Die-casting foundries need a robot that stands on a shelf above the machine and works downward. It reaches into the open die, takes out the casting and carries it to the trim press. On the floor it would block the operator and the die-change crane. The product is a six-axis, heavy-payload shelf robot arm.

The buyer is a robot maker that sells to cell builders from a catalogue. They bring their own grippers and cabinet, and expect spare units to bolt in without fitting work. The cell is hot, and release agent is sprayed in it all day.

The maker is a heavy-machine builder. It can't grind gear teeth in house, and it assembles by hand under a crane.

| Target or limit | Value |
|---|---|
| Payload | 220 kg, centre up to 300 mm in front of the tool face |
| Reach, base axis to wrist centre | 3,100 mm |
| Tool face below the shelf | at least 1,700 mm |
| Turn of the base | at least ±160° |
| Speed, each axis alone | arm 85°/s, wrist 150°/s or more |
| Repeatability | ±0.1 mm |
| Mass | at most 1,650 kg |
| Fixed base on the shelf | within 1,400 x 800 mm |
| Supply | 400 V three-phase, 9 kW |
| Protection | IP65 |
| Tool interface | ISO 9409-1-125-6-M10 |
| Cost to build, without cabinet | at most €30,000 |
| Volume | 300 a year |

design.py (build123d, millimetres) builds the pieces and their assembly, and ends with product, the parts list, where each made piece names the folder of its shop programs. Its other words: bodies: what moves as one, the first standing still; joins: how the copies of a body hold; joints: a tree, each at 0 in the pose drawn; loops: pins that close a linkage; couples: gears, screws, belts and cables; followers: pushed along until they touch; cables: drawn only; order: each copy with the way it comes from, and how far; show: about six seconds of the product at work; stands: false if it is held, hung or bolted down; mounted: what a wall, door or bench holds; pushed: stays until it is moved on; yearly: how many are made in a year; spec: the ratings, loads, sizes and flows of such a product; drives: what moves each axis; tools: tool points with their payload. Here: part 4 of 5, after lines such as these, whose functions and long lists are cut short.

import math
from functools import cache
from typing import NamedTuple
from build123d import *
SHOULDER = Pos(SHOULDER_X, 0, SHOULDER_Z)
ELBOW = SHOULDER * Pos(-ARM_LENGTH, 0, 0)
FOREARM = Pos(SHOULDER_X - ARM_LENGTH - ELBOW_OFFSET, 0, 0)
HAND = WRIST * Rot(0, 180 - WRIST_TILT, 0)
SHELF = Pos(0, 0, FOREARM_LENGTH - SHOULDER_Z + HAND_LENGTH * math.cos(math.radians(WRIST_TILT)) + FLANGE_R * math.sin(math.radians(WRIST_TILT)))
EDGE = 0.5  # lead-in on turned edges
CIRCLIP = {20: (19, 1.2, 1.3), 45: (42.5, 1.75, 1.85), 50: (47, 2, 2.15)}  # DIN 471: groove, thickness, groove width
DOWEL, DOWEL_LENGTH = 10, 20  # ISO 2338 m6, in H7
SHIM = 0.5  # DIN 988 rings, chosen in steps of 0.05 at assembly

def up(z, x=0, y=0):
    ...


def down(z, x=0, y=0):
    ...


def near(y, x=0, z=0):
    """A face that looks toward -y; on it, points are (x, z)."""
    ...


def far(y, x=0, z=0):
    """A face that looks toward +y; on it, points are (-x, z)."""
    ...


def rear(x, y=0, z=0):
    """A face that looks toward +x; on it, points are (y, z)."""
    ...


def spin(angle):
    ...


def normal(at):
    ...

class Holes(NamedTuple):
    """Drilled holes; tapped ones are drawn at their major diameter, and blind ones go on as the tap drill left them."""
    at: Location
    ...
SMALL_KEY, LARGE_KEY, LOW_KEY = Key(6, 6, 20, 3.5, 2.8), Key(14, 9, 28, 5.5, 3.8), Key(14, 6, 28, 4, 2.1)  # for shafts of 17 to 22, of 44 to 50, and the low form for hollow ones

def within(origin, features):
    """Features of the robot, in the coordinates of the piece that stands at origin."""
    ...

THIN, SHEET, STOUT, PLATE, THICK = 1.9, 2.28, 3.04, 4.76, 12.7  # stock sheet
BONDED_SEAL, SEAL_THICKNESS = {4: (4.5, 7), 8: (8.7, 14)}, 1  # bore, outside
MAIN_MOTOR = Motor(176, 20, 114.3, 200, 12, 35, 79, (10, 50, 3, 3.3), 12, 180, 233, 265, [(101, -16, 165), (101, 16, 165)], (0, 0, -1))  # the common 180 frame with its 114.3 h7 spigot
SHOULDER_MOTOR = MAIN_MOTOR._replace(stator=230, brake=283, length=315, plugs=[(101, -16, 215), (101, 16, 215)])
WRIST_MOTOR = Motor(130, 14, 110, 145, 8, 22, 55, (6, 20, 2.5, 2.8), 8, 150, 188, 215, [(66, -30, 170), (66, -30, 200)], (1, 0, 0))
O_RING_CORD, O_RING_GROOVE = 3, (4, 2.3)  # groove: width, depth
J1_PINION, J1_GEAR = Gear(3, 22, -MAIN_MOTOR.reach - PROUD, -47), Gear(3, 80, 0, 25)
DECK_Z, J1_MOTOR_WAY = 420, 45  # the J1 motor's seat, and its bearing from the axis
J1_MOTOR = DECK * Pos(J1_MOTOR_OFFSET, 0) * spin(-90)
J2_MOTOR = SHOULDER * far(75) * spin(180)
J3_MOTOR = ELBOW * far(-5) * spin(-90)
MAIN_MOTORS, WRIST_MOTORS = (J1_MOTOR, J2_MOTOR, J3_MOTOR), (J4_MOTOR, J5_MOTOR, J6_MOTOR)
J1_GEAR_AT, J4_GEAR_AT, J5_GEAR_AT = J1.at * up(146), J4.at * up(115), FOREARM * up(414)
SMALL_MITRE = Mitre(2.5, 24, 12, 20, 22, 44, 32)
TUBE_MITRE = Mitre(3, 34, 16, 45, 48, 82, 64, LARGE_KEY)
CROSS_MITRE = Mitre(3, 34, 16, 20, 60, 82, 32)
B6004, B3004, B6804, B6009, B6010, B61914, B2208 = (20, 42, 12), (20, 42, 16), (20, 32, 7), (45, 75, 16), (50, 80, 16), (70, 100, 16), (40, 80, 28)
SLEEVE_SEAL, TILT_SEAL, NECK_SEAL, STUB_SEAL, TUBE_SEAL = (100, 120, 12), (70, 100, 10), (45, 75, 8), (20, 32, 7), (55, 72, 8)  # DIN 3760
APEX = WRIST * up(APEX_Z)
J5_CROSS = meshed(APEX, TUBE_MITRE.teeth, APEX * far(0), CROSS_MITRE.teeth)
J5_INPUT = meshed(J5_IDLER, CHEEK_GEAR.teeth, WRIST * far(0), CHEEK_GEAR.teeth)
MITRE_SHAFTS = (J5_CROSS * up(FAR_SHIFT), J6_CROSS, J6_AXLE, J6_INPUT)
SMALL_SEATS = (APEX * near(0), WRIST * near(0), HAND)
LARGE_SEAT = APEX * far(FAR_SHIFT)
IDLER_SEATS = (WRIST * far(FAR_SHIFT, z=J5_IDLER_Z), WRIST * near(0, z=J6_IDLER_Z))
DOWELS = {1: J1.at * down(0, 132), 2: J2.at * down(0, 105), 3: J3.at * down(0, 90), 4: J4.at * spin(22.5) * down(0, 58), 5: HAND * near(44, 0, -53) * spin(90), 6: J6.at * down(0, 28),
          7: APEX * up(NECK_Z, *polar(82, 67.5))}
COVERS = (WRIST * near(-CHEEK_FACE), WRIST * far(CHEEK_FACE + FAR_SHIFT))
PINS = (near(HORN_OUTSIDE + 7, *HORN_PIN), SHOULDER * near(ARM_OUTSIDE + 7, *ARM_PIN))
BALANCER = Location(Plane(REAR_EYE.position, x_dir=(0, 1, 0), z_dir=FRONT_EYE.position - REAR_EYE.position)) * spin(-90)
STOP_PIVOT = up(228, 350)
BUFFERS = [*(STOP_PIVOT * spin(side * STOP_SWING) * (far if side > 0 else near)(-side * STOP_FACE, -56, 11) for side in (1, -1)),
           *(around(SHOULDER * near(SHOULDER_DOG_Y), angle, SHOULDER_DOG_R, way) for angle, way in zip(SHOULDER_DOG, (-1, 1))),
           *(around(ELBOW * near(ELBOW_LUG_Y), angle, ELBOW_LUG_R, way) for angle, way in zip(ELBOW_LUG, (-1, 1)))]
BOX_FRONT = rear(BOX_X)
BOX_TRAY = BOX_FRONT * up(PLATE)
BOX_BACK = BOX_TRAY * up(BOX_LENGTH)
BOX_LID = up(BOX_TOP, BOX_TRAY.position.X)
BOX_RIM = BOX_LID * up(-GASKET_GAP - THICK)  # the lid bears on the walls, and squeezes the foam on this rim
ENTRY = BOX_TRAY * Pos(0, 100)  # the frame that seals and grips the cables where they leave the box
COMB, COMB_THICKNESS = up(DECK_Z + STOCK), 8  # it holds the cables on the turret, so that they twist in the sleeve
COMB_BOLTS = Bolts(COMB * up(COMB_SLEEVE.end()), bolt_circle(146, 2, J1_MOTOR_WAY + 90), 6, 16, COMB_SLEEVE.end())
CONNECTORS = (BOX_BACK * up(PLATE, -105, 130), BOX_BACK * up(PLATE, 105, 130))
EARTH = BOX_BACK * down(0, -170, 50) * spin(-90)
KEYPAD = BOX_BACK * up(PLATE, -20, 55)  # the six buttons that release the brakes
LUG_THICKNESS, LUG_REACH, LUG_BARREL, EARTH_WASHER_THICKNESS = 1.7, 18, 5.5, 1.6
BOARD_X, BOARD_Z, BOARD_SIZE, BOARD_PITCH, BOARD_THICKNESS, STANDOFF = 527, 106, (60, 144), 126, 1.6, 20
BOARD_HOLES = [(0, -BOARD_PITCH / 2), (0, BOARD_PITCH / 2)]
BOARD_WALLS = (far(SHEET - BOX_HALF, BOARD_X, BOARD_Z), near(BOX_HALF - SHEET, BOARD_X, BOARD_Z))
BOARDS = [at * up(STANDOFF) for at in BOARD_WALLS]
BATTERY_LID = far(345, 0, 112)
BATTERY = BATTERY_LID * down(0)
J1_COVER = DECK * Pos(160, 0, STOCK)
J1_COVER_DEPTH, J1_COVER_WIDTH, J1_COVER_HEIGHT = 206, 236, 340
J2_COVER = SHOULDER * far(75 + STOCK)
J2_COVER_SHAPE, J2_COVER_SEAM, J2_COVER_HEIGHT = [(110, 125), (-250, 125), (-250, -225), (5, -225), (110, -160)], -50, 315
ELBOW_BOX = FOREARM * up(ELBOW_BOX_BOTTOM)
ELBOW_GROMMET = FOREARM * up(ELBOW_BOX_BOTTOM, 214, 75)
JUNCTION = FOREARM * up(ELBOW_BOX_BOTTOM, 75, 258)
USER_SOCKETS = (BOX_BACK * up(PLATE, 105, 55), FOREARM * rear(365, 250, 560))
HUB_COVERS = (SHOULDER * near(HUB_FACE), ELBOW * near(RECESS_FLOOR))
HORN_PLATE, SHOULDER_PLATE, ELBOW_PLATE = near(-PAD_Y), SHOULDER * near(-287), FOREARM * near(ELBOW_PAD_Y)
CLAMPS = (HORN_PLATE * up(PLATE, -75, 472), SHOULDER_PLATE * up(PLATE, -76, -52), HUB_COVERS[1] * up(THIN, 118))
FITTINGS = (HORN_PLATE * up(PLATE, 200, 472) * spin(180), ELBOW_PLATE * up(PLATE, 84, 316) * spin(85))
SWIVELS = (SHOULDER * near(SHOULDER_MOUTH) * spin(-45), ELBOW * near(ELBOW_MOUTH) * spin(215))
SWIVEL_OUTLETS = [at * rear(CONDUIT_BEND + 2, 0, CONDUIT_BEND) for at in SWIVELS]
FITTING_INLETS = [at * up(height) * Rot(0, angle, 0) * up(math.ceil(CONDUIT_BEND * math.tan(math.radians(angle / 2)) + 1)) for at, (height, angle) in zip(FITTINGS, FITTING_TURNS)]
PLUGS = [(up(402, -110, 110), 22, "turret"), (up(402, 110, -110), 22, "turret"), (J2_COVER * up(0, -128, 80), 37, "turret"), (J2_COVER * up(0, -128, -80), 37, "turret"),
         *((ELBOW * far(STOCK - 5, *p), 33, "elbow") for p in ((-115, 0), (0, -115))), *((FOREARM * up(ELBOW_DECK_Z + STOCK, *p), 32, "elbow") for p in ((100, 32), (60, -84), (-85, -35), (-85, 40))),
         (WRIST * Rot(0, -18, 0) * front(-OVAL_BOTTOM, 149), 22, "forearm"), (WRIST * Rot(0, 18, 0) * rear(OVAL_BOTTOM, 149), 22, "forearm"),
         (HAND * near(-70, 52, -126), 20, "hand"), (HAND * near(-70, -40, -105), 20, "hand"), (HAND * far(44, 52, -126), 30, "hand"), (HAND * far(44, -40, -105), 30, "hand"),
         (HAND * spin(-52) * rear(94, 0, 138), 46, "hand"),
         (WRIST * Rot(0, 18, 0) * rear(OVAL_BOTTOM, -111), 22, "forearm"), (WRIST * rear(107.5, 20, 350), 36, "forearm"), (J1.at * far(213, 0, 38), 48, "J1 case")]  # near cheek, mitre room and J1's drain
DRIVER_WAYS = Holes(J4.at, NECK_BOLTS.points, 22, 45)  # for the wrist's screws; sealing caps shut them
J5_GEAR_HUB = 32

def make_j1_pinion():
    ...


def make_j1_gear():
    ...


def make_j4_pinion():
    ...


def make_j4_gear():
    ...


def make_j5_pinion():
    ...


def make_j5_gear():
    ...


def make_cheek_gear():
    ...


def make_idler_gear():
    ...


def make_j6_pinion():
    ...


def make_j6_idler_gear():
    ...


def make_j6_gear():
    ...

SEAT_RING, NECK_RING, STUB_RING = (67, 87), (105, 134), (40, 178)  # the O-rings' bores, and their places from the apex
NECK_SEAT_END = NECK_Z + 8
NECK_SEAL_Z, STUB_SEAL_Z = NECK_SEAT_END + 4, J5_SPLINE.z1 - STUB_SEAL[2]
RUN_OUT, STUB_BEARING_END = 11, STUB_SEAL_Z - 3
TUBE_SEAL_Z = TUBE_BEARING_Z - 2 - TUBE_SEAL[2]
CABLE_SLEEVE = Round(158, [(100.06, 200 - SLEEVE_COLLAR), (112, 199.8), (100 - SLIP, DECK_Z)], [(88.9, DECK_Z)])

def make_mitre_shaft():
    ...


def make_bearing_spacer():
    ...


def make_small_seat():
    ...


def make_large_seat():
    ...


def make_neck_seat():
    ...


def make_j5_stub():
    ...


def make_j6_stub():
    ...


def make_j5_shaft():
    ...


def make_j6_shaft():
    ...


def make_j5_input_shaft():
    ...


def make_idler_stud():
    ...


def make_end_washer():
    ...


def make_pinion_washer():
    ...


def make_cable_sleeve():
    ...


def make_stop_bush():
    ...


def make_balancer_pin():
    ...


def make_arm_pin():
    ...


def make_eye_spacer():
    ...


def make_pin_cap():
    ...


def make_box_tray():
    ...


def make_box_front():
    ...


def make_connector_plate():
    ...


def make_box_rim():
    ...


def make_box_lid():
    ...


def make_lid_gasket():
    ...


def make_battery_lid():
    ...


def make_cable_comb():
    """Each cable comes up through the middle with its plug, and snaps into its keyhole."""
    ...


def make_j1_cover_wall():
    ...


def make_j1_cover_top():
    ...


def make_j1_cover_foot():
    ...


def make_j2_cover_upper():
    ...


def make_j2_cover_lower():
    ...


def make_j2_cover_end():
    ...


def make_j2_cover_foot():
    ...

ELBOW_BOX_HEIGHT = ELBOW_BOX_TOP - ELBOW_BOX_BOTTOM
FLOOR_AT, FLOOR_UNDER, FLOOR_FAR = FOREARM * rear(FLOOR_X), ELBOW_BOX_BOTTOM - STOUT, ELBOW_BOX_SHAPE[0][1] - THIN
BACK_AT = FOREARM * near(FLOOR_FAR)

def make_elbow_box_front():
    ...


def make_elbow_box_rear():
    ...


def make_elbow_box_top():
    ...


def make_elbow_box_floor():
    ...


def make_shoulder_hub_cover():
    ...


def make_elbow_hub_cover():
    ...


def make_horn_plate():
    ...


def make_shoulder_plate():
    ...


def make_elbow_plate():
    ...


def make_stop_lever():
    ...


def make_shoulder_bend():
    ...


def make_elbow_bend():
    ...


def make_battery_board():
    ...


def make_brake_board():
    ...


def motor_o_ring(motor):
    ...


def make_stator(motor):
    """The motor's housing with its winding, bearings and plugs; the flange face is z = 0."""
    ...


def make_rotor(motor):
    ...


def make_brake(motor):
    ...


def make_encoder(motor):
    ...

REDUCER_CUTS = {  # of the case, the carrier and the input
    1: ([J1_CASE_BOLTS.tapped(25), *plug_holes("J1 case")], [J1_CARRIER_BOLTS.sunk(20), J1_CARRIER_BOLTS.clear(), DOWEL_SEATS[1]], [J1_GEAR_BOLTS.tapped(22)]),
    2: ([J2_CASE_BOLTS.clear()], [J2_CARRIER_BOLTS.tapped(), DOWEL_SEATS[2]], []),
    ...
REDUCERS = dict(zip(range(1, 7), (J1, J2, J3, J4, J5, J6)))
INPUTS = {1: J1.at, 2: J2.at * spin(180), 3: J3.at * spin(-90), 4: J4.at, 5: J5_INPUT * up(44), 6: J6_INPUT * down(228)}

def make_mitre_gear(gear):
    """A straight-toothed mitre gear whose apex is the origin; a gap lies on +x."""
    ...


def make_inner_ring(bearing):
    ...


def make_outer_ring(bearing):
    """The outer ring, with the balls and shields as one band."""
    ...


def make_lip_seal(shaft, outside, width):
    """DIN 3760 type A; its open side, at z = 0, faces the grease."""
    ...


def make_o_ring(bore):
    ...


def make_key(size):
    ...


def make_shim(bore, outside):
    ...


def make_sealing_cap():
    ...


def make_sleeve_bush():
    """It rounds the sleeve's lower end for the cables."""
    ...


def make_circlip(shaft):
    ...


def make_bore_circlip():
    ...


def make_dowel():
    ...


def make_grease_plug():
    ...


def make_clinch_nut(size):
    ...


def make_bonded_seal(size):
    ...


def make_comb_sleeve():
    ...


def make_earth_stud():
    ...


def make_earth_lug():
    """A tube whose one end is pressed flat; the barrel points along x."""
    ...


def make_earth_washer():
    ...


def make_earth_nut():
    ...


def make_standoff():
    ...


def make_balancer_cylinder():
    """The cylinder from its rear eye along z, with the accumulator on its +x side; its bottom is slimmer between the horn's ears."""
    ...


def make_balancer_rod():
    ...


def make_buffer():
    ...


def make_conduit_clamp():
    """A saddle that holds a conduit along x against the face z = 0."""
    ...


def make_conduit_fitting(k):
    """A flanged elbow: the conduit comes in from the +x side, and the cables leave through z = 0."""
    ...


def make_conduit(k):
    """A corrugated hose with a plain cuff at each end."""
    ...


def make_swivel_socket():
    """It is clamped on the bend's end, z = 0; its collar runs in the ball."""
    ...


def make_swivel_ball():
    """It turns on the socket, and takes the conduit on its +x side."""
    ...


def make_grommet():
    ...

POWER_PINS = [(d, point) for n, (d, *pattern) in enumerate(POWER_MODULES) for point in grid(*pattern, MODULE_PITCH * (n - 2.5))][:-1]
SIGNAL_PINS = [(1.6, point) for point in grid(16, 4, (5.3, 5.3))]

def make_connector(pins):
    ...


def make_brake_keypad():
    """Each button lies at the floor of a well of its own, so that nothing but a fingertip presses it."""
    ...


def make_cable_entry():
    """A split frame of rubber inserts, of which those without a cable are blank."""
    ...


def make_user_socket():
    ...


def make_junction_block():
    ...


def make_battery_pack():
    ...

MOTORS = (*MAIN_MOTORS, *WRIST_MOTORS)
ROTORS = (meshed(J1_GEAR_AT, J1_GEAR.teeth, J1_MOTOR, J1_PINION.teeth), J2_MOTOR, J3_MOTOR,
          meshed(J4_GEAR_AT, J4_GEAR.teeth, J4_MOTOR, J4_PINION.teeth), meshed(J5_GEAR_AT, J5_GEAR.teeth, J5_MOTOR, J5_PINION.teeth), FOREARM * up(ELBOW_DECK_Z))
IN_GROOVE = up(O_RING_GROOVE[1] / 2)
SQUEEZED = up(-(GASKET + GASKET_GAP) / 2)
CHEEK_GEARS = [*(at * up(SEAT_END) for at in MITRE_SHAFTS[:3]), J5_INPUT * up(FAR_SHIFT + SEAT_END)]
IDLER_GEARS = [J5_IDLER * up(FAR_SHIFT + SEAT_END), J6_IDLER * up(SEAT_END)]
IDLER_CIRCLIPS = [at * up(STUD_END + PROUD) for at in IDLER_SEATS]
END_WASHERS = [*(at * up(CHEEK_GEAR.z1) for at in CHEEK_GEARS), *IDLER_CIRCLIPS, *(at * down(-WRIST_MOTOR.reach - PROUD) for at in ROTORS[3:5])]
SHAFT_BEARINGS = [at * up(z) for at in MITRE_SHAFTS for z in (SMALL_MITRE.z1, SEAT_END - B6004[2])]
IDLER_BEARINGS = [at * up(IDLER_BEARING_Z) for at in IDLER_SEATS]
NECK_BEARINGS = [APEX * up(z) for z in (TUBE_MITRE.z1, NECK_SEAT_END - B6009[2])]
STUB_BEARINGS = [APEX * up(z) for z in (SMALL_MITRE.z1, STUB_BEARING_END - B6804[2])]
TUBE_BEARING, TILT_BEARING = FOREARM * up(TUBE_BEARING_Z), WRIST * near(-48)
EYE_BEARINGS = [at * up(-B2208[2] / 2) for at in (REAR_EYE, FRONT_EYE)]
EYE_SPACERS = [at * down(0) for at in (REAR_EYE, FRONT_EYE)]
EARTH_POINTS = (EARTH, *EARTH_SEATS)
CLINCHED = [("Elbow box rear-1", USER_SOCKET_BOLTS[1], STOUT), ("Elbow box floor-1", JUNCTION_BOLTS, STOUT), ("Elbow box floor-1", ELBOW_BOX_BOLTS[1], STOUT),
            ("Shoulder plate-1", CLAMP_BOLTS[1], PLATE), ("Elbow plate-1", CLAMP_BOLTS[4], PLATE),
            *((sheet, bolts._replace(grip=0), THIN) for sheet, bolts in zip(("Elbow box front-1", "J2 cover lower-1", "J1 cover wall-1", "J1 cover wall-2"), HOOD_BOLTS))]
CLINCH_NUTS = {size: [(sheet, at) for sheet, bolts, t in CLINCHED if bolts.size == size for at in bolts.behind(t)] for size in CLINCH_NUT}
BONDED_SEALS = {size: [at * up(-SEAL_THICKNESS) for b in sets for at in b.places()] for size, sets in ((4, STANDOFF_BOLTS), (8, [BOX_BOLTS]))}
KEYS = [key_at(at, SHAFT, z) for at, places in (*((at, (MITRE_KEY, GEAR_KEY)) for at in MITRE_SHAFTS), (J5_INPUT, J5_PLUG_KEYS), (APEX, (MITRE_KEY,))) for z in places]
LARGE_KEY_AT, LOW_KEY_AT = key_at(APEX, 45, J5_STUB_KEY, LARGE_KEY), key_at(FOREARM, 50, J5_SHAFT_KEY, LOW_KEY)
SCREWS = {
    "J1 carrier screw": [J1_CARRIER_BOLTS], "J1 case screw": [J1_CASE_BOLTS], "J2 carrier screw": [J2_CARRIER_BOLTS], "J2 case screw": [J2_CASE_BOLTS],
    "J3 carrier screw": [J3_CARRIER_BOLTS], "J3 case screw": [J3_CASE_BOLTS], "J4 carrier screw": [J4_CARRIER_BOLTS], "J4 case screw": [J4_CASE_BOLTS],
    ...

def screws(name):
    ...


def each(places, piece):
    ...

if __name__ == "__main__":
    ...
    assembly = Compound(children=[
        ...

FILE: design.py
        *each([at * up(-DOWEL_LENGTH / 2) for at in DOWELS.values()], make_dowel()),  # Dowel

        *each((J1_MOTOR, J3_MOTOR), make_stator(MAIN_MOTOR)),  # Main stator
        *each((ROTORS[0], ROTORS[2]), make_rotor(MAIN_MOTOR)),  # Main rotor
        *each((J1_MOTOR, J3_MOTOR), make_brake(MAIN_MOTOR)),  # Main brake
        *each((J1_MOTOR, J3_MOTOR), make_encoder(MAIN_MOTOR)),  # Main encoder
        SHELF * J2_MOTOR * make_stator(SHOULDER_MOTOR),  # Shoulder stator-1
        SHELF * ROTORS[1] * make_rotor(SHOULDER_MOTOR),  # Shoulder rotor-1
        SHELF * J2_MOTOR * make_brake(SHOULDER_MOTOR),  # Shoulder brake-1
        SHELF * J2_MOTOR * make_encoder(SHOULDER_MOTOR),  # Shoulder encoder-1
        *each([at * IN_GROOVE for at in MAIN_MOTORS], make_o_ring(motor_o_ring(MAIN_MOTOR))),  # Main motor O-ring
        *each(WRIST_MOTORS, make_stator(WRIST_MOTOR)),  # Wrist stator
        *each(ROTORS[3:], make_rotor(WRIST_MOTOR)),  # Wrist rotor
        *each(WRIST_MOTORS, make_brake(WRIST_MOTOR)),  # Wrist brake
        *each(WRIST_MOTORS, make_encoder(WRIST_MOTOR)),  # Wrist encoder
        *each([at * IN_GROOVE for at in WRIST_MOTORS], make_o_ring(motor_o_ring(WRIST_MOTOR))),  # Wrist motor O-ring

        SHELF * ROTORS[0] * make_j1_pinion(),  # J1 pinion-1
        SHELF * ROTORS[0] * down(J1_PINION.z0) * make_pinion_washer(),  # Pinion washer-1
        SHELF * J1_GEAR_AT * make_j1_gear(),  # J1 gear-1
        SHELF * make_cable_sleeve(),  # Cable sleeve-1
        SHELF * up(CABLE_SLEEVE.start) * make_sleeve_bush(),  # Sleeve bush-1
        SHELF * up(DECK_Z - SLEEVE_SEAL[2]) * make_lip_seal(*SLEEVE_SEAL),  # Sleeve seal-1
        SHELF * COMB * make_cable_comb(),  # Cable comb-1
        *each([COMB * Pos(*p) for p in COMB_BOLTS.points], make_comb_sleeve()),  # Comb sleeve
        SHELF * STOP_PIVOT * make_stop_lever(),  # Stop lever-1
        SHELF * STOP_PIVOT * make_stop_bush(),  # Stop bush-1
        SHELF * ROTORS[3] * make_j4_pinion(),  # J4 pinion-1
        SHELF * J4_GEAR_AT * make_j4_gear(),  # J4 gear-1
        SHELF * ROTORS[4] * make_j5_pinion(),  # J5 pinion-1
        SHELF * J5_GEAR_AT * make_j5_gear(),  # J5 gear-1
        SHELF * FOREARM * make_j5_shaft(),  # J5 shaft-1
        SHELF * FOREARM * make_j6_shaft(),  # J6 shaft-1
        SHELF * APEX * make_j5_stub(),  # J5 stub-1
        SHELF * APEX * make_j6_stub(),  # J6 stub-1
        SHELF * APEX * make_neck_seat(),  # Neck seat-1
        SHELF * LARGE_SEAT * make_large_seat(),  # Large seat-1
        *each(SMALL_SEATS, make_small_seat()),  # Small seat
        *each(MITRE_SHAFTS, make_mitre_shaft()),  # Mitre shaft
        *each(MITRE_SHAFTS, make_bearing_spacer()),  # Bearing spacer
        SHELF * J5_INPUT * make_j5_input_shaft(),  # J5 input shaft-1
        SHELF * APEX * make_mitre_gear(TUBE_MITRE),  # Tube mitre gear-1
        SHELF * J5_CROSS * make_mitre_gear(CROSS_MITRE),  # Cross mitre gear-1
        *each((APEX, *MITRE_SHAFTS[1:]), make_mitre_gear(SMALL_MITRE)),  # Small mitre gear
        *each((CHEEK_GEARS[0], CHEEK_GEARS[3]), make_cheek_gear()),  # Cheek gear
        SHELF * IDLER_GEARS[0] * make_idler_gear(),  # Idler gear-1
        SHELF * CHEEK_GEARS[1] * make_j6_pinion(),  # J6 pinion-1
        SHELF * IDLER_GEARS[1] * make_j6_idler_gear(),  # J6 idler gear-1
        SHELF * CHEEK_GEARS[2] * make_j6_gear(),  # J6 gear-1
        *each(IDLER_CIRCLIPS, make_bore_circlip()),  # Idler circlip
        *each(IDLER_SEATS, make_idler_stud()),  # Idler stud
        *each(END_WASHERS, make_end_washer()),  # End washer
        *each(KEYS, make_key(SMALL_KEY)),  # Key
        SHELF * LARGE_KEY_AT * make_key(LARGE_KEY),  # Large key-1
        SHELF * LOW_KEY_AT * make_key(LOW_KEY),  # Low key-1
        *each([at * up(SMALL_MITRE.z1 - SHIM) for at in (*MITRE_SHAFTS, APEX)], make_shim(20, 28)),  # Small shim
        SHELF * APEX * up(TUBE_MITRE.z1 - SHIM) * make_shim(45, 55),  # Large shim-1
        SHELF * APEX * up(STUB_BEARING_END) * make_circlip(20),  # Small circlip-1
        SHELF * APEX * up(NECK_SEAT_END) * make_circlip(45),  # Large circlip-1
        *each([J5_GEAR_AT * up(z) for z in (-CIRCLIP[50][1], J5_GEAR_HUB)], make_circlip(50)),  # Gear circlip
        *each(SHAFT_BEARINGS, make_inner_ring(B6004)),  # Shaft bearing inner
        *each(SHAFT_BEARINGS, make_outer_ring(B6004)),  # Shaft bearing outer
        *each(IDLER_BEARINGS, make_inner_ring(B3004)),  # Idler bearing inner
        *each(IDLER_BEARINGS, make_outer_ring(B3004)),  # Idler bearing outer
        *each(NECK_BEARINGS, make_inner_ring(B6009)),  # Neck bearing inner
        *each(NECK_BEARINGS, make_outer_ring(B6009)),  # Neck bearing outer
        *each(STUB_BEARINGS, make_inner_ring(B6804)),  # Stub bearing inner
        *each(STUB_BEARINGS, make_outer_ring(B6804)),  # Stub bearing outer
        SHELF * TUBE_BEARING * make_inner_ring(B6010),  # Tube bearing inner-1
        SHELF * TUBE_BEARING * make_outer_ring(B6010),  # Tube bearing outer-1
        SHELF * TILT_BEARING * make_inner_ring(B61914),  # Tilt bearing inner-1
        SHELF * TILT_BEARING * make_outer_ring(B61914),  # Tilt bearing outer-1
        SHELF * TILT_BEARING * up(B61914[2]) * make_lip_seal(*TILT_SEAL),  # Tilt seal-1
        SHELF * APEX * up(NECK_SEAL_Z) * make_lip_seal(*NECK_SEAL),  # Neck seal-1
        SHELF * APEX * up(STUB_SEAL_Z) * make_lip_seal(*STUB_SEAL),  # Stub seal-1
        SHELF * FOREARM * down(TUBE_SEAL_Z + TUBE_SEAL[2]) * make_lip_seal(*TUBE_SEAL),  # Tube seal-1
        SHELF * SMALL_SEATS[1] * up(SEAT_RING[1]) * make_o_ring(SEAT_RING[0]),  # Seat O-ring-1
        SHELF * APEX * up(NECK_RING[1]) * make_o_ring(NECK_RING[0]),  # Neck O-ring-1
        SHELF * APEX * up(STUB_RING[1]) * make_o_ring(STUB_RING[0]),  # Stub O-ring-1
        *each([DRIVER_WAYS.at * Pos(*p, -EDGE) for p in DRIVER_WAYS.points], make_sealing_cap()),  # Sealing cap

        SHELF * BALANCER * make_balancer_cylinder(),  # Balancer cylinder-1
        SHELF * BALANCER * make_balancer_rod(),  # Balancer rod-1
        *each(EYE_BEARINGS, make_inner_ring(B2208)),  # Eye bearing inner
        *each(EYE_BEARINGS, make_outer_ring(B2208)),  # Eye bearing outer
        *each(EYE_SPACERS, make_eye_spacer()),  # Eye spacer
        SHELF * PINS[0] * make_balancer_pin(),  # Balancer pin-1
        SHELF * PINS[1] * make_arm_pin(),  # Arm pin-1
        *each(PINS, make_pin_cap()),  # Pin cap
        *each(BUFFERS, make_buffer()),  # Buffer
        *each([at for at, *_ in PLUGS], make_grease_plug()),  # Grease plug

        SHELF * BOX_FRONT * make_box_front(),  # Box front-1
        SHELF * BOX_TRAY * make_box_tray(),  # Box tray-1
        SHELF * BOX_BACK * make_connector_plate(),  # Connector plate-1
        SHELF * BOX_RIM * make_box_rim(),  # Box rim-1
        SHELF * BOX_LID * SQUEEZED * make_lid_gasket(),  # Lid gasket-1
        SHELF * BOX_LID * make_box_lid(),  # Box lid-1
        SHELF * CONNECTORS[0] * make_connector(POWER_PINS),  # Connector-1
        SHELF * CONNECTORS[1] * make_connector(SIGNAL_PINS),  # Signal connector-1
        SHELF * KEYPAD * make_brake_keypad(),  # Brake keypad-1
        *each(USER_SOCKETS, make_user_socket()),  # User socket
        SHELF * ENTRY * make_cable_entry(),  # Cable entry-1
        *each(BONDED_SEALS[8], make_bonded_seal(8)),  # Large bonded seal
        *each(BONDED_SEALS[4], make_bonded_seal(4)),  # Small bonded seal
        SHELF * EARTH * make_earth_stud(),  # Earth stud-1
        *each(EARTH_POINTS, make_earth_washer()),  # Earth washer
        *each([at * up(EARTH_WASHER_THICKNESS) for at in EARTH_POINTS], make_earth_lug()),  # Earth lug
        SHELF * EARTH * up(LUG_THICKNESS + EARTH_WASHER_THICKNESS) * make_earth_nut(),  # Earth nut-1
        *each([at * Pos(*p) for at in BOARD_WALLS for p in BOARD_HOLES], make_standoff()),  # Standoff
        SHELF * BOARDS[0] * make_brake_board(),  # Brake board-1
        SHELF * BOARDS[1] * make_battery_board(),  # Battery board-1

        SHELF * BATTERY_LID * make_battery_lid(),  # Battery lid-1
        SHELF * BATTERY * make_battery_pack(),  # Battery pack-1

        SHELF * J1_COVER * make_j1_cover_foot(),  # J1 cover foot-1
        *each([J1_COVER * up(PLATE) * spin(a) for a in (0, 180)], make_j1_cover_wall()),  # J1 cover wall
        SHELF * J1_COVER * up(PLATE + J1_COVER_HEIGHT) * make_j1_cover_top(),  # J1 cover top-1
        SHELF * J2_COVER * make_j2_cover_foot(),  # J2 cover foot-1
        SHELF * J2_COVER * up(PLATE) * make_j2_cover_upper(),  # J2 cover upper-1
        SHELF * J2_COVER * up(PLATE) * make_j2_cover_lower(),  # J2 cover lower-1
        SHELF * J2_COVER * up(PLATE + J2_COVER_HEIGHT) * make_j2_cover_end(),  # J2 cover end-1
        SHELF * FLOOR_AT * make_elbow_box_floor(),  # Elbow box floor-1
        SHELF * ELBOW_BOX * make_elbow_box_front(),  # Elbow box front-1
        SHELF * BACK_AT * make_elbow_box_rear(),  # Elbow box rear-1
        SHELF * ELBOW_BOX * up(ELBOW_BOX_HEIGHT) * make_elbow_box_top(),  # Elbow box top-1
        SHELF * ELBOW_GROMMET * make_grommet(),  # Grommet-1
        SHELF * JUNCTION * make_junction_block(),  # Junction block-1
        SHELF * HUB_COVERS[0] * make_shoulder_hub_cover(),  # Shoulder hub cover-1
        SHELF * HUB_COVERS[1] * make_elbow_hub_cover(),  # Elbow hub cover-1
        SHELF * HORN_PLATE * make_horn_plate(),  # Horn plate-1
        SHELF * SHOULDER_PLATE * make_shoulder_plate(),  # Shoulder plate-1
        SHELF * ELBOW_PLATE * make_elbow_plate(),  # Elbow plate-1
        *each(CLAMPS, make_conduit_clamp()),  # Conduit clamp
        SHELF * FITTINGS[0] * make_conduit_fitting(0),  # Conduit fitting-1
        SHELF * FITTINGS[1] * make_conduit_fitting(1),  # Slanted fitting-1
        SHELF * make_conduit(0),  # Shoulder conduit-1
        SHELF * make_conduit(1),  # Elbow conduit-1
        *each(SWIVELS, make_swivel_socket()),  # Swivel socket
        *each(SWIVELS, make_swivel_ball()),  # Swivel ball
        SHELF * SHOULDER * make_shoulder_bend(),  # Shoulder bend-1
        SHELF * ELBOW * make_elbow_bend(),  # Elbow bend-1
        *each([at for _, at in CLINCH_NUTS[4]], make_clinch_nut(4)),  # M4 clinch nut
        *each([at for _, at in CLINCH_NUTS[5]], make_clinch_nut(5)),  # M5 clinch nut
        *each([at for _, at in CLINCH_NUTS[6]], make_clinch_nut(6)),  # M6 clinch nut

        *screws("J1 carrier screw"),  # J1 carrier screw
        *screws("J1 case screw"),  # J1 case screw
        *screws("J2 carrier screw"),  # J2 carrier screw
        *screws("J2 case screw"),  # J2 case screw
        *screws("J3 carrier screw"),  # J3 carrier screw
        *screws("J3 case screw"),  # J3 case screw
        *screws("J4 carrier screw"),  # J4 carrier screw
        *screws("J4 case screw"),  # J4 case screw
        *screws("J5 carrier screw"),  # J5 carrier screw
        *screws("J5 case screw"),  # J5 case screw
        *screws("J6 carrier screw"),  # J6 carrier screw
        *screws("J6 case screw"),  # J6 case screw
        *screws("Main motor screw"),  # Main motor screw
        *screws("Wrist motor screw"),  # Wrist motor screw
        *screws("J1 gear screw"),  # J1 gear screw
        *screws("J4 gear screw"),  # J4 gear screw
        *screws("Pinion screw"),  # Pinion screw
        *screws("End screw"),  # End screw
        *screws("J5 input screw"),  # J5 input screw
        *screws("Idler screw"),  # Idler screw
        *screws("Seat screw"),  # Seat screw
        *screws("Neck seat screw"),  # Neck seat screw
        *screws("Neck screw"),  # Neck screw
        *screws("Oval cover screw"),  # Oval cover screw
        *screws("Pin cap screw"),  # Pin cap screw
        *screws("Stop screw"),  # Stop screw
        *screws("Comb screw"),  # Comb screw
        *screws("Box screw"),  # Box screw
        *screws("Lid screw"),  # Lid screw
        *screws("Connector screw"),  # Connector screw
        *screws("Entry screw"),  # Entry screw
        *screws("Socket screw"),  # Socket screw
        *screws("Board screw"),  # Board screw
        *screws("Battery lid screw"),  # Battery lid screw
        *screws("Battery screw"),  # Battery screw
        *screws("Motor cover screw"),  # Motor cover screw
        *screws("Elbow floor screw"),  # Elbow floor screw
        *screws("Elbow box screw"),  # Elbow box screw
        *screws("Hub cover screw"),  # Hub cover screw
        *screws("Plate screw"),  # Plate screw
        *screws("Long clamp screw"),  # Long clamp screw
        *screws("Short clamp screw"),  # Short clamp screw
        *screws("Earth screw"),  # Earth screw
        *screws("Hood screw"),  # Hood screw
    ])


# ================================================================ product
WHITE, BLACK, STEEL = "#e9e9ec paint", "#18181a paint", "steel"
IRON, GEAR_STEEL, SHAFT_STEEL, SHEET_STEEL, PLATE_STEEL = "ductile iron", "case-hardening steel 16MnCr5", "alloy steel 42CrMo4", "steel DC01", "mild steel S235"
MADE = [
    (IRON, WHITE, ["Base", "Turret", "Lower arm", "Elbow housing", "Forearm tube", "Wrist housing", "Tilting body"]),
    ("aluminium A356", WHITE, ["Oval cover"]),
    ("aluminium A356", BLACK, ["Shoulder bend", "Elbow bend"]),
    (GEAR_STEEL, STEEL, ["J1 pinion", "J1 gear", "J4 pinion", "J4 gear", "J5 pinion", "J5 gear", "Cheek gear", "Idler gear", "J6 pinion", "J6 idler gear", "J6 gear"]),
    (SHAFT_STEEL, STEEL, ["Mitre shaft", "J5 stub", "J6 stub", "J5 shaft", "J6 shaft", "J5 input shaft", "Idler stud", "Balancer pin", "Arm pin"]),
    ("steel C45", STEEL, ["Small seat", "Large seat", "Neck seat", "End washer", "Pinion washer", "Cable sleeve", "Bearing spacer", "Eye spacer"]),
    ("steel C45", "blackened steel", ["Pin cap", "Stop bush"]),
    (SHAFT_STEEL, "blackened steel", ["Tool flange", "Stop lever"]),
    (SHEET_STEEL, WHITE, ["Box tray", "Box lid", "J1 cover wall", "J1 cover top", "J2 cover upper", "J2 cover lower", "J2 cover end",
                          "Elbow box front", "Elbow box rear", "Elbow box top", "Elbow box floor", "Shoulder hub cover", "Elbow hub cover"]),
    (PLATE_STEEL, WHITE, ["Box front", "Connector plate", "Box rim", "Battery lid", "J1 cover foot", "J2 cover foot"]),
    (PLATE_STEEL, BLACK, ["Horn plate", "Shoulder plate", "Elbow plate"]),
    ("foam", "black rubber", ["Lid gasket"]),  # closed-cell EPDM
    ("acetal (POM)", "black plastic", ["Cable comb"]),
    ("FR4", "green plastic", ["Brake board", "Battery board"])]


def folder(name):
    return name.lower().replace(" ", "_")


def xyz(vector):
    return [round(v, 4) for v in vector]


def spot(at):
    return xyz((SHELF * at).position)


def bought(name, material, finish, grams=None, cuts=(), **more):
    """A bought piece; cuts are its features, in its own coordinates."""
    threads = [{"male": False, "d": h.d, "pitch": h.lead(), "from": xyz((h.at * Pos(*p)).position), "to": xyz((h.at * Pos(*p, -h.depth)).position)}
               for h in cuts if isinstance(h, Holes) and h.tapped for p in h.points]
    return {"bought": name, "material": material, "finish": finish, **({"grams": grams} if grams else {}), **({"threads": threads} if threads else {}), **more}


# The forearm hangs on J4's own bearing, which allows a tilting moment of 7.05 kN m: the level forearm and its load give 4.5, or 5.15 with the load's centre 300 out, and the controller keeps their acceleration under 0.35 g upward, or under 0.5 g in moves that are sideways alone.
REDUCER_NAMES = {1: ("hollow cycloidal reducer size 500C", 44, 62), 2: ("cycloidal reducer size 700N", 41, 57), 3: ("cycloidal reducer size 500N", 23, 32),
                 4: ("cycloidal reducer size 380N with a hollow centre", 11, 29), 5: ("cycloidal reducer size 125N", 5.6, 7.8), 6: ("cycloidal reducer size 60N", 3.6, 5)}  # and kg of case and carrier
START_STOP = {1: 12250, 2: 17500, 3: 12250, 4: 9310, 5: 3060, 6: 1500}  # the N m that each reducer allows in speeding up
MOTOR_SIZES = {"Main": (MAIN_MOTOR, 6, 28.6, 72, 28), "Shoulder": (SHOULDER_MOTOR, 7.5, 48, 72, 36), "Wrist": (WRIST_MOTOR, 3, 14.3, 24, 13)}  # kW, N m rated, N m of the brake, kg
MOTOR_OF = {1: ("Main", 1), 2: ("Shoulder", 1), 3: ("Main", 2), 4: ("Wrist", 1), 5: ("Wrist", 2), 6: ("Wrist", 3)}
BEARING_NAMES = {"Shaft": ("deep groove ball bearing 6004 C3", B6004), "Idler": ("double-row angular contact ball bearing 3004 C3", B3004), "Stub": ("deep groove ball bearing 6804 C3", B6804),
                 "Neck": ("deep groove ball bearing 6009 C3", B6009), "Tube": ("deep groove ball bearing 6010-2RS C3", B6010), "Tilt": ("deep groove ball bearing 61914 C3", B61914),
                 "Eye": ("sealed spherical roller bearing BS2-2208-2RS C3", B2208)}
SEAL_SIZES = {"Sleeve": SLEEVE_SEAL, "Tilt": TILT_SEAL, "Neck": NECK_SEAL, "Stub": STUB_SEAL, "Tube": TUBE_SEAL}
# The rod's full stroke displaces 0.87 litres: 213 bar once the gas has settled, and 267 bar, or 60 kN, straight after a fast move.
BALANCER_NAME = "hydropneumatic balancer cylinder 70/45 with 2 litres of nitrogen, 120 bar with the rod drawn in, rated 330 bar, with burst disc"
SWIVEL_NAME = "90 degree ball swivel for 46 mm conduit, with retaining clip and pipe clamp"

PIECES = {name: {"folder": folder(name), "material": material, "finish": finish} for material, finish, names in MADE for name in names}
for axis, (name, *masses) in REDUCER_NAMES.items():
    for part, kg, finish, at, cuts in zip(("case", "carrier", "input"), (*masses, 0), ("#d5d5d8 paint", STEEL, STEEL), (REDUCERS[axis].at, REDUCERS[axis].at, INPUTS[axis]), REDUCER_CUTS[axis]):
        PIECES[f"J{axis} reducer {part}"] = bought(f"{name}, ratio {REDUCERS[axis].ratio}", SHAFT_STEEL, finish, round(1000 * kg), within(at, cuts))
    PIECES[f"J{axis} O-ring"] = {"bought": f"ORING {REDUCERS[axis].o_ring}x{O_RING_CORD}"}
for size, (motor, kw, torque, brake, kg) in MOTOR_SIZES.items():
    name = f"AC servo motor 400 V {kw} kW {torque} Nm, 4000 rpm at most, flange {motor.flange}, IP67, with shaft seal, 24 V brake {brake} Nm and absolute encoder"
    for part, share, finish, cuts in (("stator", 600, BLACK, []), ("rotor", 270, STEEL, [motor.end_bolt(Location()).tapped()]), ("brake", 110, BLACK, []), ("encoder", 20, "black plastic", [])):
        PIECES[f"{size} {part}"] = bought(name, "steel C45", finish, kg * share, cuts)
for size, motor in (("Main", MAIN_MOTOR), ("Wrist", WRIST_MOTOR)):
    PIECES[f"{size} motor O-ring"] = {"bought": f"ORING {motor_o_ring(motor)}x{O_RING_CORD}"}
for size in CLINCH_NUTS:
    PIECES[f"M{size} clinch nut"] = {"bought": f"CLINCH M{size}"}
for size, d in (("Small", 4), ("Large", 8)):
    PIECES[f"{size} bonded seal"] = bought("bonded seal M{}, {} x {} x 1, nitrile".format(d, *BONDED_SEAL[d]), "steel C45", "zinc steel")
for size, (name, sizes) in BEARING_NAMES.items():
    PIECES |= {f"{size} bearing {ring}": bought("{}, {} x {} x {}".format(name, *sizes), "bearing steel 100Cr6", STEEL) for ring in ("inner", "outer")}
for place, sizes in SEAL_SIZES.items():
    PIECES[f"{place} seal"] = bought("rotary shaft seal {} x {} x {}, {}, fkm".format(*sizes, "with two opposed lips" if place == "Stub" else "type A"), "rubber FKM", "black rubber")
for place, (bore, _) in (("Seat", SEAT_RING), ("Neck", NECK_RING), ("Stub", STUB_RING)):
    PIECES[f"{place} O-ring"] = {"bought": f"ORING {bore}x{O_RING_CORD}"}
for name, kind, size in (("Key", "parallel key DIN6885 A", SMALL_KEY), ("Large key", "parallel key DIN6885 A", LARGE_KEY), ("Low key", "low parallel key DIN6885-3 A", LOW_KEY)):
    PIECES[name] = bought("{} {} x {} x {}, steel C45".format(kind, *size[:3]), "steel C45", STEEL)
for size, gear in (("Tube", TUBE_MITRE), ("Cross", CROSS_MITRE), ("Small", SMALL_MITRE)):
    PIECES[f"{size} mitre gear"] = bought(f"case-hardened mitre gear with ground teeth, module {gear.module}, {gear.teeth} teeth, bore {gear.bore} with keyway", GEAR_STEEL, STEEL)
for name, (b, *_) in SCREWS.items():
    PIECES[name] = {"bought": f"{'ISO7380' if b.button else 'ISO4762'} M{b.size}x{b.length}", "finish": "blackened steel" if "cap" in name or "clamp" in name else "zinc steel"}
PIECES |= {
    "Sealing cap": bought("sealing cap 22 x 7, steel covered with fkm", "rubber FKM", "black rubber"),
    "Sleeve bush": bought("push-in insulating end bushing for a bore of 88.9", "PA6", "black plastic"),
    "Small shim": bought("shim ring DIN 988 20 x 28 x 0.5", "spring steel", STEEL), "Large shim": bought("shim ring DIN 988 45 x 55 x 0.5", "spring steel", STEEL),
    "Gear circlip": bought("shaft circlip DIN 471 50 x 2, groove 47 x 2.15", "spring steel", "blackened steel", flexible=True),
    "Small circlip": bought("shaft circlip DIN 471 20 x 1.2, groove 19 x 1.3", "spring steel", "blackened steel", flexible=True),
    "Large circlip": bought("shaft circlip DIN 471 45 x 1.75, groove 42.5 x 1.85", "spring steel", "blackened steel", flexible=True),
    "Idler circlip": bought("bore circlip DIN 472 42 x 1.75, groove 44.5 x 1.85", "spring steel", "blackened steel", flexible=True),
    "Dowel": {"bought": f"ISO2338 {DOWEL}x{DOWEL_LENGTH}"},
    "Balancer cylinder": bought(BALANCER_NAME, "steel C45", BLACK, 35000), "Balancer rod": bought(BALANCER_NAME, "steel C45", BLACK, 12000),
    "Buffer": bought("polyurethane stop buffer 34 x 12.5 on a steel plate with stud M8 x 12", "TPU", "black plastic", threads=[{"male": True, "d": 8, "pitch": 1.25, "from": [0, 0, 0], "to": [0, 0, -12]}]),
    "Grease plug": bought("taper screw plug DIN906 M10x1, steel, hexagon socket 5", "steel C45", "zinc steel", threads=[{"male": True, "d": 10, "pitch": 1, "from": [0, 0, 0], "to": [0, 0, -8]}]),
    "Connector": bought("modular heavy-duty connector size 24 B, keyed, bulkhead housing with gasket, 9 x 40 A and 12 x 16 A at 500 V, 17 x 10 A, two earth terminals, IP65", "aluminium A380", "grey paint", 480),
    "Signal connector": bought("heavy-duty connector size 24 B, keyed, bulkhead housing with gasket, 64 x 10 A, IP65", "aluminium A380", "grey paint", 420),
    "Brake keypad": bought("panel keypad with six guarded push buttons, 24 V 2 A, with gasket and keyed lead, IP65", "PA6-GF30", "grey plastic", 190),
    "User socket": bought("keyed flange socket, 24 contacts, 50 V 3 A, IP67", "aluminium A380", "nickel", 70),
    "Comb sleeve": bought("flanged compression limiter for M6, 8.4 x 8, flange 15, steel", "steel C45", "zinc steel"),
    "Cable entry": bought("split cable entry frame size 24 with ten inserts and gasket, IP65", "PA6-GF30", "black plastic", 140),
    "Earth stud": {"bought": "STUD M6x16"}, "Earth washer": {"bought": "ISO7089 M6"}, "Earth nut": {"bought": "ISO4032 M6"},
    "Earth lug": bought("bare ring terminal 6 mm2, M6", "copper", "nickel"),
    "Standoff": bought("hexagon standoff M4 x 20, female-female, 7 across flats, brass", "brass C360", "brass", cuts=[Holes(up(STANDOFF), [(0, 0)], 4, STANDOFF, True)]),
    "Battery pack": bought("sealed encoder battery pack 3.6 V 8 Ah, primary cells, with fuse and keyed socket, IP67", "ABS", "black plastic", 160),
    "Junction block": bought("sealed plug-in junction block, keyed, 500 V 40 A, IP67", "PA6-GF30", "grey plastic", 380),
    "Grommet": bought("rubber grommet 40 for a 50 hole in 3 mm sheet", "rubber CR", "black rubber"),
    "Conduit clamp": bought("earthing saddle clamp for 46 mm, with toothed faces that bite through paint", "aluminium A380", "black paint"),
    "Conduit fitting": bought("90 degree flange fitting for 46 mm conduit, with retaining clip", "PA6", "black plastic"),
    "Slanted fitting": bought("45 degree flange fitting for 46 mm conduit, with retaining clip", "PA6", "black plastic"),
    "Swivel socket": bought(SWIVEL_NAME, "PA6", "black plastic"), "Swivel ball": bought(SWIVEL_NAME, "PA6", "black plastic"),
    **{f"{joint} conduit": bought("corrugated conduit 46 x 38, cut to length", "PA6", "black plastic") for joint in ("Shoulder", "Elbow")}}


def of(name, *numbers):
    """Copies of a piece by their numbers; the first, if none is given."""
    return [f"{name}-{n}" for n in numbers or (1,)]


def one(*names):
    return [f"{name}-1" for name in names]


def bolted(name, *sets):
    """The screws of some sets of that name, counted from 1; all, if none is given."""
    owners = [k for k, b in enumerate(SCREWS[name], 1) for _ in b.points]
    return [f"{name}-{n}" for n, k in enumerate(owners, 1) if not sets or k in sets]


def plugs(link):
    return [f"Grease plug-{n}" for n, plug in enumerate(PLUGS, 1) if plug[2] == link]


def nuts(*sheets):
    """The clinch nuts of these sheets."""
    return [f"M{size} clinch nut-{n}" for size, places in CLINCH_NUTS.items() for n, (sheet, _) in enumerate(places, 1) if sheet in sheets]


def earth_point(n):
    return [f"Earth washer-{n}", f"Earth lug-{n}", f"Earth screw-{n - 1}" if n > 1 else "Earth nut-1"]


def motor_parts(axis, *parts):
    size, n = MOTOR_OF[axis]
    return [f"{size} {part}-{n}" for part in parts]


def motor_flange(axis):
    """The size of its O-ring and screws, and its number among that size."""
    return "Main" if axis < 4 else "Wrist", (axis - 1) % 3 + 1


def motor_case(axis):
    size, n = motor_flange(axis)
    return [*motor_parts(axis, "stator", "brake", "encoder"), *of(f"{size} motor O-ring", n), *bolted(f"{size} motor screw", n)]


def case(axis):
    return one(f"J{axis} reducer case") + bolted(f"J{axis} case screw")


def carrier(axis):
    return one(f"J{axis} reducer carrier", f"J{axis} O-ring") + of("Dowel", axis) + bolted(f"J{axis} carrier screw")


def mitre_shaft(n):
    return [f"Mitre shaft-{n}", "Cross mitre gear-1" if n == 1 else f"Small mitre gear-{n}", *of("Key", 2 * n - 1, 2 * n), *of("Shaft bearing inner", 2 * n - 1, 2 * n), f"Bearing spacer-{n}", f"Small shim-{n}"]


def cheek_gear(n):
    return [("Cheek gear-1", "J6 pinion-1", "J6 gear-1", "Cheek gear-2")[n - 1], f"End washer-{n}", f"End screw-{n}" if n < 4 else "J5 input screw-1"]


IDLERS = one("Idler gear", "J6 idler gear")
J1_COVER_PARTS = ["J1 cover foot-1", *of("J1 cover wall", 1, 2), "J1 cover top-1"]
J2_COVER_PARTS = one("J2 cover foot", "J2 cover upper", "J2 cover lower", "J2 cover end")
ELBOW_BOX_PARTS = one("Elbow box front", "Elbow box rear", "Elbow box top")
SEALING_CAPS = of("Sealing cap", *range(1, len(DRIVER_WAYS.points) + 1))
BODIES = {
    "base": ["Base-1"],
    "stop lever": ["Stop lever-1"],
    "turret": [*one("Turret", "Sleeve seal", "Cable comb", "Horn plate", "Conduit clamp", "Conduit fitting", "Shoulder conduit", "Swivel ball", "Balancer pin", "Pin cap", "Eye bearing inner", "Eye spacer"), "End screw-6",
               *case(1), *case(2), *motor_case(1), *motor_case(2), *of("Comb sleeve", 1, 2), *bolted("Comb screw"), *J1_COVER_PARTS, *J2_COVER_PARTS, *nuts(*J1_COVER_PARTS, *J2_COVER_PARTS),
               *bolted("Hood screw", 2, 3, 4), *bolted("Motor cover screw"), *bolted("Long clamp screw", 1, 2), *bolted("Pin cap screw", 1), *plugs("turret"), *plugs("J1 case")],
    "J1 input": [*one("J1 reducer input", "J1 gear"), *bolted("J1 gear screw")],
    "J1 rotor": one("Main rotor", "J1 pinion", "Pinion washer", "Pinion screw"),
    "J2 rotor": ["Shoulder rotor-1", "J2 reducer input-1"],
    "arm": [*one("Lower arm", "Shoulder hub cover", "Elbow hub cover", "Shoulder plate", "Shoulder bend", "Elbow bend", "Arm pin"), *carrier(2), *carrier(3), "Pin cap-2", "Eye bearing inner-2", "End screw-7",
            "Eye spacer-2", *nuts("Shoulder plate-1"), *of("Conduit clamp", 2, 3), *of("Swivel socket", 1, 2), *of("Buffer", 3, 4), *earth_point(3),
            *bolted("Pin cap screw", 2), *bolted("Hub cover screw"), *bolted("Plate screw", 1), *bolted("Long clamp screw", 3), *bolted("Short clamp screw", 1)],
    "balancer cylinder": one("Balancer cylinder", "Eye bearing outer"),
    "balancer rod": ["Balancer rod-1", "Eye bearing outer-2"],
    "elbow": [*one("Elbow housing", "Elbow box floor", "Grommet", "Junction block", "Elbow plate", "Slanted fitting", "Elbow conduit"), "Swivel ball-2", *of("Buffer", 5, 6), "User socket-2", *ELBOW_BOX_PARTS, *case(3), *case(4),
              *(c for axis in (3, 4, 5, 6) for c in motor_case(axis)), *bolted("Elbow floor screw"), *bolted("Elbow box screw"), *bolted("Socket screw", 2, 3),
              *bolted("Plate screw", 2), *bolted("Short clamp screw", 2), *plugs("elbow"), *nuts(*ELBOW_BOX_PARTS, *one("Elbow box floor", "Elbow plate")), *bolted("Hood screw", 1)],
    "J3 rotor": ["Main rotor-2", "J3 reducer input-1"],
    "J4 input": [*one("J4 reducer input", "J4 gear"), *bolted("J4 gear screw")],
    "J4 rotor": ["Wrist rotor-1", "J4 pinion-1", "End washer-7", "End screw-4"],
    "J5 rotor": ["Wrist rotor-2", "J5 pinion-1", "End washer-8", "End screw-5"],
    "forearm": [*one("Forearm tube", "Wrist housing", "Neck seat", "Large seat", "Tube bearing outer", "Tilt bearing inner"), *carrier(4), "Dowel-7", *case(5), *of("Oval cover", 1, 2), *of("Small seat", 1, 2),
                *of("Shaft bearing outer", *range(1, 7)), *of("Idler bearing inner", 1, 2), *of("Neck bearing outer", 1, 2), *of("Idler stud", 1, 2), *of("End washer", 5, 6),
                *one("Neck seal", "Tube seal", "Seat O-ring", "Neck O-ring"), *SEALING_CAPS,
                *bolted("Idler screw"), *bolted("Seat screw", 1, 2, 3), *bolted("Neck seat screw"), *bolted("Neck screw"), *bolted("Oval cover screw"), *plugs("forearm")],
    "J5 shaft": [*one("J5 shaft", "J5 gear", "J5 stub", "Tube mitre gear", "Tube bearing inner", "Large key", "Low key", "Large shim", "Large circlip", "Stub seal", "Stub O-ring"),
                 *of("Gear circlip", 1, 2), *of("Neck bearing inner", 1, 2), *of("Stub bearing outer", 1, 2)],
    "J5 cross": mitre_shaft(1) + cheek_gear(1),
    "J5 idler": [IDLERS[0], "Idler bearing outer-1", "Idler circlip-1"],
    "J5 input": [*one("J5 reducer input", "J5 input shaft"), *of("Key", 9, 10), *cheek_gear(4)],
    # The J6 rotor runs in its motor on the elbow; it is hinged here with its shaft, on the same axis in the forearm
    "J6 shaft": ["Wrist rotor-3", *one("J6 shaft", "J6 stub", "Small mitre gear", "Small circlip"), "Key-11", "Small shim-5", *of("Stub bearing inner", 1, 2)],
    "J6 cross": mitre_shaft(2) + cheek_gear(2),
    "J6 idler": [IDLERS[1], "Idler bearing outer-2", "Idler circlip-2"],
    "J6 axle": mitre_shaft(3) + cheek_gear(3),
    "hand": [*one("Tilting body", "Tilt bearing outer", "Tilt seal"), "Small seat-3", *carrier(5), *case(6), *of("Shaft bearing outer", 7, 8), *bolted("Seat screw", 4), *plugs("hand")],
    "J6 input": [*mitre_shaft(4), "J6 reducer input-1"],
    "flange": ["Tool flange-1", *carrier(6)]}

# Each bearing is a light press by the ring that turns against its load, and so are the mitre gears; keys and splines carry the torque, and shoulders, spacers and circlips hold them endwise.
# A shim behind each mitre gear sets its mesh. Clinch nuts are clinched
PRESSED = [("Cable sleeve-1", "Base-1"), ("Sleeve bush-1", "Cable sleeve-1"), ("Tilt bearing outer-1", "Tilting body-1"), ("Tube bearing inner-1", "J5 shaft-1"),
           *((f"{place} seal-1", seat) for place, seat in zip(SEAL_SIZES, one("Turret", "Tilting body", "Neck seat", "J5 stub", "Forearm tube"))), *((cap, "Forearm tube-1") for cap in SEALING_CAPS),
           ("Eye bearing outer-1", "Balancer cylinder-1"), ("Eye bearing outer-2", "Balancer rod-1"), ("Eye bearing inner-1", "Balancer pin-1"), ("Eye bearing inner-2", "Arm pin-1"),
           *((f"Dowel-{axis}", f"J{axis} reducer carrier-1") for axis in REDUCERS), ("Dowel-7", "Wrist housing-1"),
           *((nut, sheet) for sheet in dict.fromkeys(sheet for sheet, *_ in CLINCHED) for nut in nuts(sheet)),
           ("Tube mitre gear-1", "J5 stub-1"), ("Cross mitre gear-1", "Mitre shaft-1"), ("Small mitre gear-1", "J6 stub-1"), *((f"Small mitre gear-{n}", f"Mitre shaft-{n}") for n in (2, 3, 4)),
           *((f"Shaft bearing inner-{n}", f"Mitre shaft-{(n + 1) // 2}") for n in range(1, 9)),
           *(pair for n in (1, 2) for pair in ((f"Idler bearing outer-{n}", IDLERS[n - 1]), (f"Neck bearing inner-{n}", "J5 stub-1"), (f"Stub bearing inner-{n}", "J6 stub-1")))]
CLAMPED = [("Shoulder bend-1", "Conduit clamp-2"), ("Elbow bend-1", "Conduit clamp-3"), ("Shoulder bend-1", "Swivel socket-1"), ("Elbow bend-1", "Swivel socket-2"),
           *(("Shoulder conduit-1", c) for c in one("Conduit fitting", "Conduit clamp", "Swivel ball")), *(("Elbow conduit-1", c) for c in ("Slanted fitting-1", "Swivel ball-2"))]
WELDED = [one("Box front", "Box tray"), one("Box tray", "Connector plate"), of("J1 cover wall", 1, 2), one("J2 cover upper", "J2 cover lower"), one("Elbow box front", "Elbow box top"),
          one("Elbow box floor", "Elbow box rear"), one("Earth stud", "Connector plate"), *(one("Box rim", wall) for wall in ("Box front", "Box tray", "Connector plate")),
          *((wall, end) for *walls, a, b in ((*J1_COVER_PARTS[1:3], J1_COVER_PARTS[0], J1_COVER_PARTS[3]), (*J2_COVER_PARTS[1:3], J2_COVER_PARTS[0], J2_COVER_PARTS[3])) for wall in walls for end in (a, b))]


def hinge(name, on, moves, at, limits=None, **more):
    """A hinge about the normal of the face at."""
    return {"name": name, "type": "hinge", "on": on, "moves": moves, "at": spot(at), "axis": xyz(normal(at)), **({"range": limits} if limits else {}), **more}


def spindle(body, on, at):
    return hinge(body, on, body, at)


def geared(follows, drive, ratio, follower, driver):
    return {"follows": follows, "drive": drive, "ratio": ratio, "between": [follower, driver]}


def reduced(follows, axis, way):
    return {**geared(follows, f"J{axis}", way * REDUCERS[axis].ratio, f"J{axis} reducer input-1", f"J{axis} reducer carrier-1"), "unit": True}


REDUCER_EFFICIENCY, MESH_EFFICIENCY, OVERLOAD = 0.85, 0.98, 3


def drive(axis, speed, driven=None, driver=None, meshes=0, **more):
    """What the motor gives through its spur stage and its reducer; the controller keeps the peak to what the reducer allows."""
    ratio = REDUCERS[axis].ratio * (driven.teeth / driver.teeth if driven else 1)
    rated = round(MOTOR_SIZES[MOTOR_OF[axis][0]][2] * ratio * REDUCER_EFFICIENCY * MESH_EFFICIENCY ** meshes, -1)
    return {"joint": f"J{axis}", "by": motor_parts(axis, "stator", "rotor"), "rated": rated, "peak": min(OVERLOAD * rated, START_STOP[axis]), "speed": speed, "brake": True, **more}


# ---------------------------------------------------------------- order of assembly
ABOVE, BELOW, NEAR, FAR, REAR = up(0), down(0), near(0), far(0), rear(0)


def put(copies, side, travel=400):
    """The copies come in against the normal of the face side."""
    return {"put": one(copies) if isinstance(copies, str) else copies, "from": xyz(normal(side)), "travel": travel}


def fasten(name, k=1, travel=400):
    return put(bolted(name, k), SCREWS[name][k - 1].at, travel)


def group(name, side, first, *steps, travel=600):
    """Built aside on the copies first, then put in."""
    return [{"group": name, "steps": [{"put": first}, *steps]}, put([f"@{name}"], side, travel)]


def reducer(axis):
    return one(*(f"J{axis} reducer {part}" for part in ("case", "carrier", "input")))


def bearing(size, n=1):
    return [f"{size} bearing inner-{n}", f"{size} bearing outer-{n}"]


def key(n):
    return put(of("Key", n), KEYS[n - 1], 20)


def dowel(n):
    return put(of("Dowel", n), DOWELS[n], 30)


def dowelled(axis, side):
    """A reducer that goes in carrier first gets its dowel on the bench."""
    return group(f"J{axis} reducer", side, reducer(axis), dowel(axis), travel=400)


def clinch(sheet):
    places = {f"M{size} clinch nut-{n}": at for size, all_of in CLINCH_NUTS.items() for n, (_, at) in enumerate(all_of, 1)}
    return [put([nut], places[nut], 30) for nut in nuts(sheet)]


def clinched(sheet, side, travel=600):
    """A sheet gets its nuts, and is then put in."""
    return group(sheet.lower(), side, [sheet], *clinch(sheet), travel=travel)


def buffers(*numbers):
    return [put(of("Buffer", n), BUFFERS[n - 1], 30) for n in numbers]


def earth_steps(n):
    return [put([part], EARTH_POINTS[n - 1], 60) for part in earth_point(n)]


def dress_pack(n, conduit, fitting):
    """The conduit with its swivel and its fitting slides onto the bend's end."""
    return group(conduit.lower(), NEAR, one(conduit), put([f"Swivel socket-{n}", f"Swivel ball-{n}"], SWIVEL_OUTLETS[n - 1] * BELOW, 40), put(fitting, FITTING_INLETS[n - 1] * BELOW, 40))


def into_box(copies):
    """Down into the open box, and forward onto its front plate."""
    return {"put": copies, "path": [[60, 0, 0], [0, 0, 300]]}


def plug_steps(link):
    return [put([f"Grease plug-{n}"], at, 30) for n, (at, _, owner) in enumerate(PLUGS, 1) if owner == link]


def motor_steps(axis, *on_shaft):
    at, (size, n) = MOTORS[axis - 1], motor_flange(axis)
    return [*group(f"J{axis} motor", at, motor_parts(axis, "stator", "rotor", "brake", "encoder"), put(of(f"{size} motor O-ring", n), at * BELOW, 100), *(put([c], at * BELOW, 100) for c in on_shaft)),
            fasten(f"{size} motor screw", n)]


def cartridge(n):
    """A mitre gear on its shaft, in its seat."""
    at, (shaft, gear, *_) = MITRE_SHAFTS[n - 1], mitre_shaft(n)
    seat = group("sealed seat", at, ["Small seat-2"], put("Seat O-ring", at * BELOW, 100), travel=150) if n == 3 else [put(["Large seat-1" if n == 1 else f"Small seat-{n - 1}"], at, 150)]
    return [*group(f"cartridge {n}", at, [shaft], key(2 * n - 1), put([gear], at, 150), put(of("Small shim", n), at, 150), put(bearing("Shaft", 2 * n - 1), at, 150), *seat,
                   put(of("Bearing spacer", n), at, 100), put(bearing("Shaft", 2 * n), at, 100), key(2 * n), travel=250), fasten("Seat screw", n, 150)]


def idler(n):
    at = IDLER_SEATS[n - 1]
    return [*group(f"idler {n}", at, [IDLERS[n - 1]], put(bearing("Idler", n), at, 50), put(of("Idler circlip", n), at, 50), put(of("Idler stud", n), at * BELOW, 50), travel=100),
            put(of("End washer", n + 4), at, 50), fasten("Idler screw", n, 100)]


def welded(name, side, parts, *ways):
    return group(name, side, parts[:1], *clinch(parts[0]), *(step for part, way in zip(parts[1:], ways) for step in (clinched(part, way) if nuts(part) else [put([part], way)])), travel=700)


HAND_STEPS = [{"put": one("Tilting body")}, put(bearing("Tilt"), NEAR), put("Tilt seal", NEAR), *cartridge(4), put(reducer(6), HAND), fasten("J6 case screw"), put("J6 O-ring", HAND), dowel(6), put("Tool flange", HAND),
              fasten("J6 carrier screw"), *plug_steps("hand"), put("J5 O-ring", FAR), *dowelled(5, FAR), fasten("J5 carrier screw")]
NECK_STEPS = group("neck", ABOVE, one("J5 stub"), put("Large key", LARGE_KEY_AT, 20), put("Tube mitre gear", ABOVE), put("Large shim", ABOVE), put(bearing("Neck"), ABOVE), put("Neck seat", ABOVE),
                   put(bearing("Neck", 2), ABOVE), put("Large circlip", ABOVE), put("Neck seal", ABOVE), put("Neck O-ring", BELOW), put("Stub O-ring", ABOVE),
                   *group("J6 stub", BELOW, one("J6 stub"), key(11), put("Small mitre gear", ABOVE), put(of("Small shim", 5), ABOVE), put(bearing("Stub"), ABOVE)),
                   put(bearing("Stub", 2), ABOVE), put("Small circlip", ABOVE), put("Stub seal", ABOVE))
FOREARM_STEPS = [
    {"group": "hand", "steps": HAND_STEPS}, {"put": ["@hand"], "path": [[0, -4.5, 0], [-330, 0, -310]]}, fasten("J5 case screw"),
    *cartridge(3), *cartridge(2), *cartridge(1), *NECK_STEPS, fasten("Neck seat screw"), *group("J5 input", FAR, one("J5 input shaft"), key(9), key(10), travel=200), *idler(1), *idler(2),
    *(put([c], CHEEK_GEARS[n - 1], 150) for n in (1, 2, 3, 4) for c in cheek_gear(n)), *(step for n in (1, 2) for step in (put(of("Oval cover", n), COVERS[n - 1]), fasten("Oval cover screw", n))), *plug_steps("forearm"),
    put("J6 shaft", ABOVE), put("J5 shaft", ABOVE, 800),  # in plain sight, before the tube
    dowel(7), put("Forearm tube", ABOVE, 800), fasten("Neck screw", travel=600), put(SEALING_CAPS, ABOVE, 40), put("Tube seal", ABOVE), put(bearing("Tube"), ABOVE), put("J4 O-ring", ABOVE), *dowelled(4, ABOVE),
    fasten("J4 carrier screw"), put("J4 gear", ABOVE), fasten("J4 gear screw"), put("Gear circlip", ABOVE), put("Low key", LOW_KEY_AT, 20), put("J5 gear", ABOVE), put(["Gear circlip-2"], ABOVE)]
ORDER = [
    {"put": one("Base")}, *buffers(1, 2), put("Stop lever", ABOVE), put("Stop bush", ABOVE), fasten("Stop screw"), *earth_steps(2), *group("sleeve", ABOVE, one("Cable sleeve"), put("Sleeve bush", BELOW, 50)),
    put("J1 O-ring", ABOVE), *dowelled(1, ABOVE), *plug_steps("J1 case"), fasten("J1 carrier screw"), put("J1 gear", ABOVE), fasten("J1 gear screw"), put("Turret", ABOVE), fasten("J1 case screw", travel=550), put("Sleeve seal", ABOVE, 450),
    put("Cable comb", ABOVE, 450), put(of("Comb sleeve", 1, 2), ABOVE, 450), fasten("Comb screw", travel=450),
    *motor_steps(1, *one("J1 pinion", "Pinion washer", "Pinion screw")), put(reducer(2), NEAR, 600), fasten("J2 case screw"), *motor_steps(2), *plug_steps("turret"),
    put("J2 O-ring", NEAR), dowel(2), *group("lower arm", NEAR, one("Lower arm"), *buffers(3, 4), *earth_steps(3)), fasten("J2 carrier screw"), put("Shoulder hub cover", NEAR), fasten("Hub cover screw", 1),
    *group("elbow", FAR, one("Elbow housing"), put(reducer(3), NEAR), fasten("J3 case screw"), put("J3 O-ring", NEAR), dowel(3), *buffers(5, 6), *plug_steps("elbow"),
           *group("elbow floor", BELOW, one("Elbow box floor"), *clinch("Elbow box floor-1"), *clinched("Elbow box rear-1", REAR), travel=700),
           fasten("Elbow floor screw"), put(["User socket-2"], REAR), fasten("Socket screw", 2),
           put("Grommet", BELOW), put("Junction block", ABOVE), fasten("Socket screw", 3)),
